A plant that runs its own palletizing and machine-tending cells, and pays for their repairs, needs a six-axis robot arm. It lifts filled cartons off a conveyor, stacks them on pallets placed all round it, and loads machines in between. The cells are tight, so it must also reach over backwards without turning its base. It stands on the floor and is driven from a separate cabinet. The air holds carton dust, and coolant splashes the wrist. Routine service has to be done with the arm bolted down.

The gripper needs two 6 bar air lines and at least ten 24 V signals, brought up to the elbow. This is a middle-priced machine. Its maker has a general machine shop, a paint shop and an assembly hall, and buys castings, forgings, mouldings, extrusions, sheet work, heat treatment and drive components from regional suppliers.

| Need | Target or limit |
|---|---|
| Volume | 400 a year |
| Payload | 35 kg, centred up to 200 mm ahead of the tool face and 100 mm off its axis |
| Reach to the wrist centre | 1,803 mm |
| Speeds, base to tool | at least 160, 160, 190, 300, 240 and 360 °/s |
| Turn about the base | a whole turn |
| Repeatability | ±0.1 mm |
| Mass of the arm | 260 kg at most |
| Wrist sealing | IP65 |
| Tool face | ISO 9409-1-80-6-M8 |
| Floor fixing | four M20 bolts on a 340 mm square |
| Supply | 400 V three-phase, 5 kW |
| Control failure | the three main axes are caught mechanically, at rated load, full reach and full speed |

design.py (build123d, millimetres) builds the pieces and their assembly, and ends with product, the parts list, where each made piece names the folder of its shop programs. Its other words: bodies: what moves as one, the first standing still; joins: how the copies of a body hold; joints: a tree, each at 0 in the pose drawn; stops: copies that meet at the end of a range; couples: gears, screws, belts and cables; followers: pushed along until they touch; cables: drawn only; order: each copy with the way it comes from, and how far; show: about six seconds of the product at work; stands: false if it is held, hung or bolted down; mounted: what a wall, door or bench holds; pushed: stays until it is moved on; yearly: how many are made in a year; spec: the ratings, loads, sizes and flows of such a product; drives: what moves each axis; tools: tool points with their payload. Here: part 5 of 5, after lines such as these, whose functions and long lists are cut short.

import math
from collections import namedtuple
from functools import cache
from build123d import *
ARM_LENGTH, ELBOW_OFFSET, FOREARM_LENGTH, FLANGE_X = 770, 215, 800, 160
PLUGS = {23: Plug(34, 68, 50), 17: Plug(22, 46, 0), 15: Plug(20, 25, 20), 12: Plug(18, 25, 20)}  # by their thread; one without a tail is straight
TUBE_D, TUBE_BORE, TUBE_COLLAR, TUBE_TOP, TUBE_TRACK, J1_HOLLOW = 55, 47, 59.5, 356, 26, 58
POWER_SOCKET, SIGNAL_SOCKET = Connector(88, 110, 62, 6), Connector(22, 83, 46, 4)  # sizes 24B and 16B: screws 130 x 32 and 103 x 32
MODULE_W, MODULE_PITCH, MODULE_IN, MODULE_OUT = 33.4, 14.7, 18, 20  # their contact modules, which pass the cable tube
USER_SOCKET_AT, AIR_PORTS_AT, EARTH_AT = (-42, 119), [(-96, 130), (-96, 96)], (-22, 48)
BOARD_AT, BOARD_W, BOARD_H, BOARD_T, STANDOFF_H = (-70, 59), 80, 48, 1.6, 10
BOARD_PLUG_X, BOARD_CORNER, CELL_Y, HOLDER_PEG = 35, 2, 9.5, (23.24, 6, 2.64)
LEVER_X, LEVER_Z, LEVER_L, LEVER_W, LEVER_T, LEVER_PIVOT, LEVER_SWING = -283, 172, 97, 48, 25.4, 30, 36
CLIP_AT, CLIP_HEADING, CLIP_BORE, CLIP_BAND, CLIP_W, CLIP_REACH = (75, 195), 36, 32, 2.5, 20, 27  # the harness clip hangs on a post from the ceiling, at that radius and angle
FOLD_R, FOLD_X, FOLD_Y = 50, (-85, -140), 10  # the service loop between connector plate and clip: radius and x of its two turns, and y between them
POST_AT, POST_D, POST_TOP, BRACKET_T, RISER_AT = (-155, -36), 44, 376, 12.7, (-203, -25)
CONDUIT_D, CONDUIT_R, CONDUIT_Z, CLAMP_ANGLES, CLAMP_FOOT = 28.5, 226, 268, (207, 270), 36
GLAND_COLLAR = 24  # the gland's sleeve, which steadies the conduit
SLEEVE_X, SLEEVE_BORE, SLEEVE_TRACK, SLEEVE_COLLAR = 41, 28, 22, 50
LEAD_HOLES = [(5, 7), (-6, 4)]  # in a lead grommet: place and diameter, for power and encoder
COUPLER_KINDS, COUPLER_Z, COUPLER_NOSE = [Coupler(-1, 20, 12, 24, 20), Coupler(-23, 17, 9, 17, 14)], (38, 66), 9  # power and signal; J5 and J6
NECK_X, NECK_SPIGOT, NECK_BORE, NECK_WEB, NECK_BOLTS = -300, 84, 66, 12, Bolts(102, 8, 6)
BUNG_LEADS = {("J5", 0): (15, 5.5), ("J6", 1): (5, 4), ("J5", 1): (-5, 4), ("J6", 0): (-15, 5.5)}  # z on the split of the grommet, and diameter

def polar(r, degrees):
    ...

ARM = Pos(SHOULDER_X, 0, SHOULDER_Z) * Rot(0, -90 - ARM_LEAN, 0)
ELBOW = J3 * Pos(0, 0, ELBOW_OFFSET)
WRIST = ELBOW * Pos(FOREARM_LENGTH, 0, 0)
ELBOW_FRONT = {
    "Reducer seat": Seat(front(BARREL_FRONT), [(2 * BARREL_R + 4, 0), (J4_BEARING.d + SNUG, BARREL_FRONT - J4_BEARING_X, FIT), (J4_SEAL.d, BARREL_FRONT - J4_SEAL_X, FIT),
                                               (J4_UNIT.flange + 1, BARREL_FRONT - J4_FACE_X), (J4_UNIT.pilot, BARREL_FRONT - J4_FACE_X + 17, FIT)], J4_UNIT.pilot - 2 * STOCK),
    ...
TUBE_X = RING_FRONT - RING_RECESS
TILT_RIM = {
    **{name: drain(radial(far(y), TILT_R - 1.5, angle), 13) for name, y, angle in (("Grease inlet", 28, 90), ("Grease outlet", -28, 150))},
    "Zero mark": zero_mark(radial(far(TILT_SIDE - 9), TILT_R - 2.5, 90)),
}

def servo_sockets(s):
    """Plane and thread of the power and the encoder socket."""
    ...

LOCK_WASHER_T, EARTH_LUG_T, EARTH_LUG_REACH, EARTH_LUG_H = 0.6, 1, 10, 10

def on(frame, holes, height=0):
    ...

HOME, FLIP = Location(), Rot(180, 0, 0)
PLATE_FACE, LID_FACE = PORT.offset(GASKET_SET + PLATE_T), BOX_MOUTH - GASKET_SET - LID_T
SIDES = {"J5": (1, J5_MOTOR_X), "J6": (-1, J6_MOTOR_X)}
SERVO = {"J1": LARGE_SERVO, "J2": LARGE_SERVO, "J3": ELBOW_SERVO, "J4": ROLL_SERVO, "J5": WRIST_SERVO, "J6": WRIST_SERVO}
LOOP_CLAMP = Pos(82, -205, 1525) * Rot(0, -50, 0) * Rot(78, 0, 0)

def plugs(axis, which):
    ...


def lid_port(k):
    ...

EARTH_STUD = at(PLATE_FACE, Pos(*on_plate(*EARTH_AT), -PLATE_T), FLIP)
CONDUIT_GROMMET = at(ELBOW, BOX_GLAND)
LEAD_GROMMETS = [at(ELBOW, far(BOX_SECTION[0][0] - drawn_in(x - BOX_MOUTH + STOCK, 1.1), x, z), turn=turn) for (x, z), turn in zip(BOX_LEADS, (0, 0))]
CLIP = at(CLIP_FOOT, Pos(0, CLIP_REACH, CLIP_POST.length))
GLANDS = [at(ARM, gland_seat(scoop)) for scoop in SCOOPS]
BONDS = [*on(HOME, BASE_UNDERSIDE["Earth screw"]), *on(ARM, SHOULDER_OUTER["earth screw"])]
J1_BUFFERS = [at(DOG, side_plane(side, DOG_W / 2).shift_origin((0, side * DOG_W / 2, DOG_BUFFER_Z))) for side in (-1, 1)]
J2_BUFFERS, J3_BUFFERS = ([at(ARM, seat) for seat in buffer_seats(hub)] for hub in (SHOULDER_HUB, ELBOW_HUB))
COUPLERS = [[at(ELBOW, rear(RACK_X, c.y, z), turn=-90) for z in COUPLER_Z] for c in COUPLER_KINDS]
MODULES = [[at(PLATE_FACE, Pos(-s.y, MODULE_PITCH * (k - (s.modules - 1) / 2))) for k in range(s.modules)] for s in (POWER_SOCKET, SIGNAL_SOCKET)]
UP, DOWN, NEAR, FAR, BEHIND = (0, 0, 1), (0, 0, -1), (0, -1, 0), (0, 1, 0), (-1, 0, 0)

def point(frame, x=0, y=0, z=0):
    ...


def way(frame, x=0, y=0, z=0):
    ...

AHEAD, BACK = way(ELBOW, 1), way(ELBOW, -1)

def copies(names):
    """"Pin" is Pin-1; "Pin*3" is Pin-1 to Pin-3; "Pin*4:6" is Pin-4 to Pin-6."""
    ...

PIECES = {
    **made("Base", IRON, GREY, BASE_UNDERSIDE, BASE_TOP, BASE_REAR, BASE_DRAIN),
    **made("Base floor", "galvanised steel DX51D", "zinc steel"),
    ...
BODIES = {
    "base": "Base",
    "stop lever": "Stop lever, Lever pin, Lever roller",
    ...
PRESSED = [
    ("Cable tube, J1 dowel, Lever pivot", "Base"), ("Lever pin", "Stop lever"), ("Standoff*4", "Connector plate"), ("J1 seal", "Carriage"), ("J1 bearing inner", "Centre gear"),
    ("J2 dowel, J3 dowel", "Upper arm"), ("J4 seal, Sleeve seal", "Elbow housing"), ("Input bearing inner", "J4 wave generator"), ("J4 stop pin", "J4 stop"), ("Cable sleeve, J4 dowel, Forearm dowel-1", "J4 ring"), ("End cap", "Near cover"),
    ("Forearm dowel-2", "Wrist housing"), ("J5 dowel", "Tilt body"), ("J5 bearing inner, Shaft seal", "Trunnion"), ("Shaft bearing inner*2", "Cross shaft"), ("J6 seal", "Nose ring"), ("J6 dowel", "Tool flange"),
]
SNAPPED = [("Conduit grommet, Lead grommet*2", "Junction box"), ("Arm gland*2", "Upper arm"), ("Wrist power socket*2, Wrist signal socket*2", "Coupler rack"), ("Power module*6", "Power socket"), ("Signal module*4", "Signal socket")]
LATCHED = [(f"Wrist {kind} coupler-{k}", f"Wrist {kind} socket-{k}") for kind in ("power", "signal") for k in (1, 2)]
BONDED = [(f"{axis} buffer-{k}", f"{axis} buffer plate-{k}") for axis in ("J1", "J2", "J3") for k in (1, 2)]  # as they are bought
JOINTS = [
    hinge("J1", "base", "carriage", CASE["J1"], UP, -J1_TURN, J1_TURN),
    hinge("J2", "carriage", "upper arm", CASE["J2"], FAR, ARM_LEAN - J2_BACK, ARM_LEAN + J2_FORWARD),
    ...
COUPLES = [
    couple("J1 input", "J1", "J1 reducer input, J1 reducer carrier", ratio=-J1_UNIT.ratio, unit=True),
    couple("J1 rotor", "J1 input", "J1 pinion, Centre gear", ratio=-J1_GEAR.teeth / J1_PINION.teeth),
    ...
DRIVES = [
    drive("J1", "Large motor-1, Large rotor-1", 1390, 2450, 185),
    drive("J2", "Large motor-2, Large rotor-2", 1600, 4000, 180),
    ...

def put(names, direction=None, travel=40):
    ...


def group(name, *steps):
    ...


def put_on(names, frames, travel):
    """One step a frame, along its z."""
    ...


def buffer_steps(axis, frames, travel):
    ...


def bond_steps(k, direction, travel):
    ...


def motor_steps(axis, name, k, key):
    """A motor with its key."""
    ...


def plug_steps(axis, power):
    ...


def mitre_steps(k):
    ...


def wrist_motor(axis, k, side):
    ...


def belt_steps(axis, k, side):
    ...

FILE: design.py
# The robot is built on a stand that leaves the base open from below. Both harnesses come crimped and tested, and no contact is pinned on the robot.
# The wrist's is laid in the forearm between the halves of the neck grommet; it reaches out of the two windows, where the motors are plugged before they go in,
# and its four sockets (26 across) pass the cable sleeve's bore of 28 one after the other.
# The arm's base ends go down the cable tube's bore of 47 one after the other, as bare modules (38 across) that then clip into their housings; the conduit goes in last, and the M23 plugs stay above.
# Its upper ends go through the three 32 holes and the 28 holes, longest lead first: angled M12 plugs (25 across), straight M17 plugs (22), couplers and the tool socket's insert. The slit grommets close round it.
# Bare joint faces at the J5 output, the trunnion, the forearm's ends and the junction box take liquid sealant; neither that nor laying leads is a step here
ORDER = [
    # J1: the reducer hangs in the carriage, and both go onto the base
    group("dog", put("Stop dog"), *buffer_steps("J1", J1_BUFFERS, 40)),
    group("J1 gearing", put("J1 reducer case, J1 reducer carrier, J1 reducer input"), put("J1 reducer ring", UP, 100), put("J1 hollow ring", DOWN, 10), put("Centre gear", UP), put("Centre gear screw*6", UP),
          put("J1 bearing inner, J1 bearing outer", UP, 15)),  # warmed, so that it slides on
    group("carriage", put("Carriage"), put("J1 seal", DOWN, 130), put("@J1 gearing", DOWN, 120), put("J1 case screw*12", DOWN, 80),
          put("@dog", DOWN, 20), put("Dog screw*2", DOWN, 55), put("J1 grease plug*2", UP, 15), put("Conduit bracket", UP, 20), put("Bracket screw*2", UP)),
    put("Base"), put("Cable tube", UP), put("J1 dowel", UP, 20), put("Reducer guard", UP, 210), put("Guard screw*4", UP, 20),
    group("lever", put("Stop lever"), put("Lever roller", UP, 10), put("Lever pin", UP, 70)), put("@lever", UP), put("Lever pivot", UP, 65), put("J1 drain plug", FAR, 80),
    put("@carriage", UP, 220), put("J1 carrier screw*9", DOWN, 50), *bond_steps(1, DOWN, 20),
    group("J1 drive", *motor_steps("J1", "Large", 1, "Large key-1"), put("Large motor ring-1", DOWN, 90), put("J1 pinion", DOWN, 90), put("J1 pinion washer", DOWN, 25), put("J1 pinion screw", DOWN, 50)),
    put("@J1 drive", UP, 130), put("J1 motor screw*4", UP, 260),
    # J2
    group("J2 gearing", put("J2 reducer case, J2 reducer carrier"), put("J2 reducer ring", FAR, 60), put("J2 carrier ring", NEAR, 10)),
    put("@J2 gearing", NEAR, 100), put("J2 case screw*16", NEAR, 60), put("J2 grease plug*2", FAR, 15),
    group("J2 drive", *motor_steps("J2", "Large", 2, "Large key-2"), put("Large motor ring-2", NEAR, 90), put("J2 input gear", NEAR, 90), put("J2 input screw", NEAR, 50)),
    put("@J2 drive", FAR, 115), put("J2 motor screw*4", FAR, 260),
    group("upper arm", put("Upper arm"), put("J2 dowel, J3 dowel", FAR, 20), put("Hub drain plug*4", NEAR, 120),
          *buffer_steps("J2", J2_BUFFERS, 75), *buffer_steps("J3", J3_BUFFERS, 50)),
    put("@upper arm", NEAR, 60), put("J2 carrier screw*11", NEAR, 140), *bond_steps(2, NEAR, 120),
    # The elbow with J3 and J4
    group("J3 gearing", put("J3 reducer case, J3 reducer carrier"), put("J3 reducer ring", FAR, 60), put("J3 carrier ring", NEAR, 10)),
    group("J3 drive", *motor_steps("J3", "J3", 1, "Elbow key-1"), put("J3 motor ring", NEAR, 60), put("J3 input gear", NEAR, 60), put("J3 input screw", NEAR)),
    group("J4 gearing", put("J4 reducer case, J4 reducer output, J4 wave generator"), put("J4 reducer ring", BACK, 80), put("J4 hollow ring", AHEAD, 10), put("J4 gear", BACK, 30), put("J4 gear screw*4", BACK, 35),
          put("Input bearing inner, Input bearing outer", BACK, 15)),
    group("J4 drive", *motor_steps("J4", "J4", 1, "Elbow key-2"), put("J4 motor ring", AHEAD), put("J4 pinion", AHEAD), put("J4 pinion washer", AHEAD, 10), put("J4 pinion screw", AHEAD, 25)),
    group("J4 adapter", put("J4 ring"), put("J4 dowel", BACK, 25), put("Cable sleeve", BACK, 55), put("Forearm dowel-1", AHEAD, 20)),
    group("J4 stop", put("J4 stop"), put("J4 stop pin", AHEAD, 15)),
    group("lid", put("Junction lid"), put("Air outlet*2, Tool socket", BACK, 25), put("Lid nut*3", AHEAD, 20)),
    group("elbow", put("Elbow housing"), put("@J3 gearing", NEAR, 70), put("J3 case screw*12", NEAR), put("J3 grease plug*2", FAR, 15),
          put("@J3 drive", FAR, 90), put("J3 motor screw*4", FAR, 245), put("J4 grease plug", BACK, 15), *put_on("J4 drain plug", on(ELBOW, ELBOW_FRONT["Drain"]), 15),
          put("Sleeve seal", AHEAD, 135), put("@J4 gearing", AHEAD, 130), put("J4 case screw*12", AHEAD, 100), put("J4 seal", AHEAD, 55), put("J4 bearing inner, J4 bearing outer", AHEAD), put("J4 bearing screw*6", AHEAD, 55),
          put("@J4 stop", AHEAD, 20), put("J4 stop screw*4", AHEAD, 55), put("@J4 adapter", AHEAD, 150), put("J4 bearing screw*7:16", AHEAD, 60), put("J4 output screw*7", AHEAD, 80),
          put("@J4 drive", BACK, 60), put("J4 motor screw*4", BACK, 190), put("Junction box", BACK, 185), put("Box screw*3", BACK, 135), put("Rack post*2", BACK, 125)),
    put("@elbow", FAR, 40), put("J3 carrier screw*9", NEAR, 120),
    # The wrist with J5 and J6
    group("cross drive", put("Cross shaft"), put("Shaft bearing inner-1, Shaft bearing outer-1", FAR), put("Shaft bearing inner-2, Shaft bearing outer-2", NEAR, 50)),
    group("trunnion", put("Trunnion"), put("@cross drive", NEAR, 100), put("Circlip", NEAR), put("Shaft seal", NEAR), *mitre_steps(1), put("J5 bearing inner, J5 bearing outer", FAR, 90), put("Bearing spacer", FAR, 80)),
    group("J5 gearing", put("J5 reducer case, J5 reducer output, J5 wave generator"), put("J5 reducer ring", NEAR)),
    group("J6 gearing", put("J6 reducer case, J6 reducer output, J6 wave generator"), put("J6 reducer ring", BACK, 80), *mitre_steps(2)),
    group("tilt body", put("Tilt body"), put("J5 dowel", FAR, 15), *put_on("Wrist grease plug", [on(WRIST, TILT_RIM[port])[0] for port in ("Grease inlet", "Grease outlet")], 15)),
    group("flange", put("Tool flange"), put("J6 dowel", BACK, 15)),
    group("near cover", put("Near cover"), put("End cap", NEAR, 15)),
    wrist_motor("J5", 1, FAR), wrist_motor("J6", 2, NEAR),
    group("forearm", put("Wrist housing"), put("Forearm dowel-2", BACK, 15), put("Neck grommet-1", BACK, 15), put("Neck grommet-2", BACK, 15), put("Forearm tube", BACK, 15), put("Neck screw*8", BACK, 320), put("@tilt body", AHEAD, 170), put("@J5 gearing", FAR, 55), put("J5 case screw*12", FAR),
          put("J5 output screw*7", NEAR, 200), put("@trunnion", NEAR, 105), put("Trunnion screw*6", NEAR, 60),
          put("@J6 gearing", AHEAD, 85), put("Nose ring", AHEAD, 45), put("J6 case screw*8", AHEAD, 70), put("J6 seal", AHEAD, 15), put("@flange", AHEAD, 30), put("J6 output screw*7", AHEAD, 55),
          *belt_steps("J5", 1, FAR), *belt_steps("J6", 2, NEAR),
          put("Far gasket", FAR, 45), put("Far cover", FAR, 45), put("Far cover screw*7", FAR, 55), put("Near gasket", NEAR, 45), put("@near cover", NEAR, 45), put("Near cover screw*7", NEAR, 55)),
    put("@forearm", AHEAD, 15), *[{"put": copies(f"Forearm screw*{run}"), "path": [way(ELBOW, 30), way(ELBOW, z=z)]} for run, z in (("4", 60), ("5:8", -60))],
    # Harness, connectors and caps
    put("Conduit clamp*2", UP, 30), put("Clamp screw*2", UP, 20), put("Loop clamp", NEAR), *put_on("Arm gland", GLANDS, 50),
    *plug_steps("J1", "Large power plug-1"), *plug_steps("J2", "Large power plug-2"), *plug_steps("J3", "Power plug-1"), *plug_steps("J4", "Power plug-2"),
    group("rack", put("Coupler rack"), put("Wrist power socket*2, Wrist signal socket*2", AHEAD, 15)), put("@rack", BACK, 85), put("Rack screw*2", BACK, 75),
    put("Wrist power coupler*2, Wrist signal coupler*2", BACK, 70),
    put("Conduit grommet", way(CONDUIT_GROMMET, z=1), 15), put("Lead grommet*2", FAR, 12), put("Lid gasket", BACK, 10), put("@lid", BACK, 25), put("Lid screw*5", BACK, 20),
    put("Clip post", DOWN, 150), put("Harness clip", DOWN, 60), put("Clip screw", DOWN, 75),
    group("connectors", put("Connector plate"), put("Standoff*4", BEHIND, 15), put("Power socket, Signal socket, User socket, Air inlet*2", BEHIND, 30), put("Socket screw*8", BEHIND, 70),
          put("User socket nut, Air inlet nut*2", (1, 0, 0), 20), put("Earth washer", BEHIND, 10), put("Earth screw", BEHIND, 20),
          *[put(f"Earth {part}", (1, 0, 0), 15) for part in ("lock washer", "lug", "nut")], put("Battery board", (1, 0, 0), 20), put("Board screw*4", (1, 0, 0), 15),
          *[put(name, (1, 0, 0), 25) for name in copies("Power module*6, Signal module*4")]),
    put("Port gasket", BEHIND, 10), put("@connectors", BEHIND, 30), put("Plate screw*8", BEHIND, 20),
    put("Base floor", DOWN, 20), put("Floor screw*4", DOWN, 15),
    put("Shoulder cap, Elbow cap", NEAR, 30), put("Cap screw*8", NEAR, 30),
]


def stations(body, frame, *rows):
    """Places of a cable in a frame: x, y, z and its heading."""
    return [[body, point(frame, *row[:3]), [round(v, 4) for v in Vector(way(frame, *row[3:])).normalized()]] for row in rows]


def into_plug(body, axis, which):
    _, reach, tail = PLUGS[servo_sockets(SERVO[axis])[which][1]]
    return stations(body, plugs(axis, which), (tail, 0, reach, *((-1, 0, 0) if tail else (0, 0, -1))))


def cable(d, finish, *runs):
    return {"d": d, "finish": finish, "through": [station for run in runs for station in run]}


def from_plate(y, z, depth=16):
    return stations("base", HOME, (PLATE_FACE.origin.X + depth, y, z, 1, 0, 0))


def from_module(socket, k):
    return stations("base", MODULES[socket][k], (0, 0, -MODULE_OUT, 0, 0, -1))


def through_clip(r, angle):
    """Round the service loop, which lets the connector plate come out 250 for a change of cells, and through the clip."""
    aside, rise = polar(r, angle)
    clip, (out, back) = point(CLIP, z=CLIP_BORE / 2 + CLIP_BAND), FOLD_X
    middle = [(out + x, FOLD_Y + FOLD_R + y, a - 90) for a in range(90, -91, -60) for x, y in [polar(FOLD_R, a)]]
    middle += [(back + x, FOLD_Y - FOLD_R + y, a + 90) for a in range(90, 271, 60) for x, y in [polar(FOLD_R, a)]]
    middle += [(clip[0] + x, clip[1] + y, CLIP_HEADING) for side in (-1, 1) for x, y in [polar(side * (CLIP_W / 2 - 2), CLIP_HEADING)]]
    return stations("base", HOME, *[(x + u, y + v, clip[2] + rise, *polar(1, a), 0) for x, y, a in middle for u, v in [polar(aside, a + 90)]])


def up_the_tube(x, y):
    return stations("base", HOME, (x, y, 110, 0, 0, 1), (x, y, TUBE_TOP - 20, 0, 0, 1)) + stations("carriage", HOME, (x, y, TUBE_TOP + 2, 0, 0, 1))


def into_conduit(x, y):
    return stations("base", HOME, (x, y + CONDUIT_Y, 105, 0, 0, 1))


def from_conduit(r, angle):
    return stations("elbow", CONDUIT_GROMMET, (*polar(r, angle), -9, 0, 0, -1))


def through_grommet(k, which):
    return stations("elbow", LEAD_GROMMETS[k], *[(LEAD_HOLES[which][0], 0, z, 0, 0, 1) for z in (-8, 4)])


def through_gland(k, *heights):
    return stations("upper arm", GLANDS[k], *[(0, 0, z, 0, 0, 2 * k - 1) for z in heights])


def from_bond(body, frame):
    return stations(body, frame, (-EARTH_LUG_REACH, 0, EARTH_LUG_H, 0, 0, 1))


def motor_lead(axis, which, start, in_box, outside):
    d = 7 if (axis, which) == ("J3", 0) else BUNG_LEADS["J5", which][1]
    return cable(d, (POWER, SIGNAL)[which], from_conduit(*start), stations("elbow", ELBOW, *in_box), through_grommet(axis == "J3", which), stations("elbow", ELBOW, *outside), into_plug("elbow", axis, which))


def user_line(k, d, finish, start, *rows):
    return cable(d, finish, from_conduit(*start), stations("elbow", ELBOW, *rows), stations("elbow", lid_port(k), (0, 0, -16, 0, 0, 1)))


def wrist_tail(axis, which, start, *rows):
    """From the conduit to a coupler."""
    plug_end = (0, 0, COUPLER_NOSE + COUPLER_KINDS[which].plug / 2, 0, 0, -1)
    return cable(BUNG_LEADS[axis, which][1], (POWER, SIGNAL)[which], from_conduit(*start), stations("elbow", ELBOW, *rows), stations("elbow", COUPLERS[which][axis == "J6"], plug_end))


def wrist_lead(axis, which, in_box, *rows):
    z, d = BUNG_LEADS[axis, which]
    y, lane = polar(7 * SIDES[axis][0], 80 - 100 * which)
    socket_end = (0, 0, COUPLER_NOSE - COUPLER_KINDS[which].socket, 0, 0, -1)
    return cable(d, (POWER, SIGNAL)[which], stations("elbow", COUPLERS[which][axis == "J6"], socket_end), stations("elbow", ELBOW, *in_box, (SLEEVE_X + 50, y, lane, 1, 0, 0)),
                 stations("forearm", ELBOW, (TUBE_X + 20, y, lane, 1, 0, 0)), stations("forearm", WRIST, (NECK_X - 25, 0, z, 1, 0, 0), (NECK_X + 9, 0, z, 1, 0, 0), *rows), into_plug("forearm", axis, which))


def on_deck(angle):
    return (*polar(CONDUIT_R, angle), CONDUIT_Z, *polar(1, angle + 90), 0)


POWER, SIGNAL, AIR, CONDUIT_Y = "#3a3a3a rubber", "#505050 rubber", "blue plastic", -9

# Rails, all but the 3.6 V from the cabinet, which holds their fuses, the six servo drives and the two-channel stop circuit that cuts the drives and the brake supply:
#   400 V three-phase, drives 1 to 6 -> power socket: J1, J2 9 A (27 peak, 1.5 mm2); J3 7 A (18 peak, 1 mm2); J4 2.8 A, J5, J6 1.8 A (7 and 4 peak, 0.5 mm2)
#   24 V 4 A, brake outputs 1 to 6 -> power socket -> a pair in each motor's power lead; the brakes close when it fails
#   5 V 1.2 A, encoder inputs 1 to 6 -> signal socket -> each encoder lead, with the motor's thermistor
#   3.6 V 0.3 mA, battery board (diodes, fuse, resistor) -> signal socket -> each encoder lead, keeping the turn counts
#   24 V 2 A, user signals -> user socket -> tool socket; two air lines of 6 bar -> the outlets on the junction box
#   earth -> the power socket -> lugs on the connector plate, the base and the upper arm, and a core in each power lead -> the motor's case and the link that it is bolted to
# J1 and J2 have sheathed leads of their own, which lie in a braided sleeve where they twist in the cable tube. The leads for J3 to J6 are robot harness of thin-wall 600 V ETFE cores
# (1 mm2: 1.8 across; 0.5: 1.5; brake 0.25: 1.1; signals 0.1: 0.75) under a screen and a 0.25 ETFE jacket: 7 for J3, 5.5 for J4 to J6, 4 for an encoder. With the user lines they fill 57%
# of the conduit's bore of 23. J5 and J6 part at the four couplers in the junction box, the others at their motors. They are drawn as two bundles, a lead and two hoses in the base,
# as the conduit or one bundle along the arm, and singly beyond it; cable ties are left off
CABLES = [
    # The corrugated conduit bends tightest, to R 45, between bracket and deck, where it lies still
    cable(CONDUIT_D, "#e6e2e2 plastic",
          stations("base", HOME, (0, CONDUIT_Y, 105, 0, 0, 1), (0, CONDUIT_Y, TUBE_TOP - 20, 0, 0, 1)),
          stations("carriage", HOME, (0, CONDUIT_Y, 400, 0, 0, 1), (-18, -12, 505, -0.4, 0, 1), (-102, -17, 572, -1, 0, 0), (-186, -23, 495, -0.35, 0, -1), (*RISER_AT, POST_TOP + 14, 0, 0, -1),
                   (-218, -40, 288, 0, -1, -1), on_deck(CLAMP_ANGLES[0]), on_deck(240), on_deck(CLAMP_ANGLES[1]), (172, -248, 308, 1, -0.2, 0.6)),
          stations("upper arm", HOME, (294, -276, 480, 0, 0, 1), (250, -282, 578, -0.5, -0.15, 1)),
          through_gland(0, GLAND_COLLAR, -9)),
    cable(19, POWER, through_gland(0, -9), stations("upper arm", ARM, (275, -160, -12, 1, 0.15, 0.05), (530, -138, 0, 1, 0, 0)), through_gland(1, -9)),
    cable(CONDUIT_D, "#e6e2e2 plastic", through_gland(1, -9, GLAND_COLLAR),
          stations("upper arm", HOME, (27, -234, 1280, 0.56, 0.06, 1)),
          stations("elbow", HOME, (108, -220, 1450, 0.1, 0.1, 1)), stations("elbow", LOOP_CLAMP, (0, 0, 0, 0, 1, 0)),
          stations("elbow", ELBOW, (188, -182, 14, -1, 0.6, 0.45), (95, -102, 6, -1, 0.7, 0), (42, -71, 10, -1, 0.35, 0.2)), stations("elbow", CONDUIT_GROMMET, (0, 0, 3, 0, 0, -1), (0, 0, -9, 0, 0, -1))),
    # Base
    cable(12, POWER, from_module(0, 3), through_clip(0, 0), into_conduit(0, 5.5)),
    cable(9, SIGNAL, from_module(1, 3), through_clip(11, 140), into_conduit(0, -6.5)),
    cable(5, SIGNAL, from_plate(*USER_SOCKET_AT), through_clip(12, 212), into_conduit(8.8, 1)),
    *[cable(6, AIR, from_plate(*port), through_clip(12, angle), into_conduit(x, -4)) for port, angle, x in zip(AIR_PORTS_AT, (100, 180), (-7.4, 7.4))],
    cable(3, "red plastic", from_plate(BOARD_AT[0] + BOARD_PLUG_X, BOARD_AT[1], STANDOFF_H + BOARD_T), stations("base", HOME, (-266, -10, 78, 0, 1, 0.7), (PLATE_FACE.origin.X + MODULE_OUT, SIGNAL_SOCKET.y - 8, 94, -1, 0, 0))),
    cable(4, "green plastic", stations("base", EARTH_STUD, (-EARTH_LUG_REACH, 0, EARTH_LUG_H, 0, 0, 1)), stations("base", HOME, (-262, 34, 30, 0, 1, -0.1), (PLATE_FACE.origin.X + 6, POWER_SOCKET.y - 8, 38, -1, 0, 0))),
    cable(4, "green plastic", from_bond("base", BONDS[0]), stations("base", HOME, (20, 55, 70, 1, 0, 0), (65, 95, 70, 0, 1, 0), (10, 135, 70, -1, 0, 0), (-170, 122, 40, -1, -0.2, 0), (PLATE_FACE.origin.X + 6, POWER_SOCKET.y + 8, 38, -1, 0, 0))),
    cable(3, "green plastic", from_bond("upper arm", BONDS[1]), stations("upper arm", ARM, (85, -162, 15, 1, -0.1, 0), (158, -165, 12, 1, 0, -0.05), (198, -156, 8, 1, 0, -0.1), (218, -170, -3, 0, -1, -0.5)), stations("upper arm", GLANDS[0], (9, 0, -9, 0, 0, 1))),
    # J1 and J2: power with brake, encoder
    cable(9, POWER, from_module(0, 5), through_clip(11, 25), up_the_tube(-15, 8), stations("carriage", HOME, (-57, 13, 400, -1, 0.15, 0), (-140, 45, 405, -1, 1, 0)), into_plug("carriage", "J1", 0)),
    cable(9, POWER, from_module(0, 1), through_clip(11, 260), up_the_tube(15, 8),
          stations("carriage", HOME, (50, 32, 401, 1, 0.9, 0), (110, 82, 376, 1, 0.5, -0.3), (170, 92, 367, 1, 0.2, 0)), into_plug("carriage", "J2", 0)),
    cable(6, SIGNAL, from_module(1, 0), through_clip(12, 340), up_the_tube(-4, 17),
          stations("carriage", HOME, (28, 22, 412, 1, 0.1, 0.5), (60, 100, 445, 0, 1, 0.3), (30, 206, 480, -1, 0.5, 0.6)), into_plug("carriage", "J1", 1)),
    cable(6, SIGNAL, from_module(1, 1), through_clip(12, 305), up_the_tube(4, 17),
          stations("carriage", HOME, (36, 25, 388, 1, 0.45, 0.1), (110, 66, 412, 1, 0.2, 0.1), (250, 68, 416, 1, 0.1, 0.1), (300, 110, 470, 0.1, 1, 0.9)), into_plug("carriage", "J2", 1)),
    # J3 and J4
    motor_lead("J3", 0, (7.8, 265), [(-50, -55, 47, -0.9, 0.65, -0.1), (-65, -31, 31, 0, 0.85, -0.95)], [(-34, 60, -28, 0.4, 0.75, -1), (-6, 63, -103, 0.4, 0.65, -1)]),
    motor_lead("J3", 1, (9, 225), [(-49, -62, 44, -1, 0.8, -0.3), (-57, -19, 5, 0.15, 1, -1)], [(-47, 93, -45, 0.1, 0.95, -0.6), (-40, 176, -100, 0.1, 1, -0.65)]),
    motor_lead("J4", 0, (8.5, -45), [(-42, -52, 46, -0.9, 0.55, -0.05), (-55, -39, 38, -0.45, 1, -0.8)], [(-54, 78, 5, -0.9, 0.65, 0.4), (-58, 81, 7, -0.95, 0.7, 0.5), (-166, 73, -10, 0.2, -0.65, -0.9)]),
    motor_lead("J4", 1, (4, -45), [(-45, -54, 52, -1, 0.75, 0), (-30, -8, 8, 0.9, 0.65, -1)], [(-22, 66, -14, -0.4, 0.95, -0.05), (-22, 66, -14, -0.5, 1, 0)]),
    # J5 and J6 twist along the hollow J4 and the forearm
    wrist_tail("J5", 0, (8.5, -10), (-52, -32, 55, -0.6, 0.95, -0.4), (-51, -9, 43, 0.7, 0.85, -0.5)),
    wrist_tail("J6", 0, (8.5, 115), (-34, -60, 75, -1, 0.3, 0.7), (-60, -21, 77, 0.2, 1, -0.35)),
    wrist_tail("J5", 1, (9, 35), (-42, -51, 55, -1, 0.75, -0.3), (-48, -34, 45, 0.35, 0.9, -0.6)),
    wrist_tail("J6", 1, (9, 70), (-49, -54, 71, -0.8, 1, 0), (-50, -31, 67, 0.7, 0.95, -0.25)),
    wrist_lead("J5", 0, [(31, 3, 17, 0.8, 0.25, -0.9), (38, 5, 10, 1, 0.25, -0.9)], (-262, -13, 28, 1, -0.6, 0.6), (-238, -29, 35, 1, -0.8, 0), (-207, -57, 29, 0.5, -1, -0.65)),
    wrist_lead("J5", 1, [(30, -16, 11, 0.95, 0.85, -0.75), (58, -1, 1, 0.95, 0.35, -0.2)], (-255, -23, -31, 1, -0.55, -0.4), (-232, -38, -34, 1, -0.7, 0), (-210, -55, -31, 1, -1, 0.5)),
    wrist_lead("J6", 0, [(33, -3, 24, 0.1, 0.1, -1), (64, 0, -6, 1, -0.1, -0.1)], (-268, 14, -10, 0.45, 1, 0.25), (-271, 68, -11, 0.55, 1, -0.1)),
    wrist_lead("J6", 1, [(32, -5, 13, 0.7, 0, -0.95), (38, -5, 5, 0.75, 0.05, -1)], (-273, 14, 6, 0.25, 1, 0.05), (-274, 43, 8, -0.05, 1, 0.1)),
    # User lines, with a turn of slack so that the lid can be lifted
    user_line(0, 6, AIR, (8.3, 148), (-28, -70, 69, -0.1, 0.25, 1), (-28, -56, 86, 0, 1, 0.45), (-31, -36, 86, -0.45, 1, -0.4), (-44, -25, 74, -0.8, 0.1, -0.8)),
    user_line(1, 6, AIR, (2, 90), (-45, -41, 81, 0.25, 1, 0.9), (-38, 0, 80, 0.15, 0.95, -1), (-42, 1, 33, -0.85, -0.8, -0.95)),
    user_line(2, 5, SIGNAL, (8.8, 190), (-55, -63, 87, -0.25, 1, 0.45), (-51, -37, 85, 0.65, 1, -0.75), (-36, -35, 51, -0.05, -0.65, -1)),
]

product = {
    "name": "Six-axis handling and palletizing arm, 35 kg, 1,803 mm",
    "yearly": 400,
    "pieces": PIECES,
    "bodies": {name: copies(names) for name, names in BODIES.items()},
    "joins": [[copy, host + "-1", how] for how, pairs in (("press", PRESSED), ("snap", SNAPPED)) for names, host in pairs for copy in copies(names)]
             + [[*pair, how] for how, pairs in (("snap", LATCHED), ("glue", BONDED)) for pair in pairs],
    "joints": JOINTS,
    "couples": COUPLES,
    "followers": [{"joint": "stop lever", "between": ["Lever roller-1", "J1 buffer-1", "J1 buffer-2"], "pushed": True}],
    "stops": [{"joint": "stop lever", "at": side * LEVER_SWING, "between": ["Stop lever-1", "Base-1"]} for side in (-1, 1)],
    "drives": DRIVES,
    "tools": [{"on": "Tool flange-1", "at": point(WRIST, FLANGE_X), "payload_kg": 35}],
    "cables": CABLES,
    "order": ORDER,
    "show": [
        {"move": {"J1": -50, "J2": 50, "J3": 0, "J5": -72}, "seconds": 1.2},
        {"move": {"J2": 64, "J3": -4, "J5": -54}, "seconds": 0.7},
        {"move": {"J2": 30, "J3": 5, "J5": -97}, "seconds": 0.8},
        {"move": {"J1": 60, "J6": 180}, "seconds": 1.2},
        {"move": {"J2": 72, "J3": 8, "J5": -58, "J6": 200}, "seconds": 0.9},
        {"move": {"J1": 20, "J2": 10, "J3": -10, "J4": 90, "J5": 60, "J6": -180}, "seconds": 1.2},
        {"move": {"J1": 0, "J2": 0, "J3": 0, "J4": 0, "J5": 0, "J6": 0}, "seconds": 0.8},
    ],
    "stands": False,
    "mounted": ["Base-1"],
    "spec": {"grams": 260000, "volts": 400, "watts": 5000, "mates": [["Tool flange-1", "PCD 80"], ["Base-1", "holes 340"]]},
}
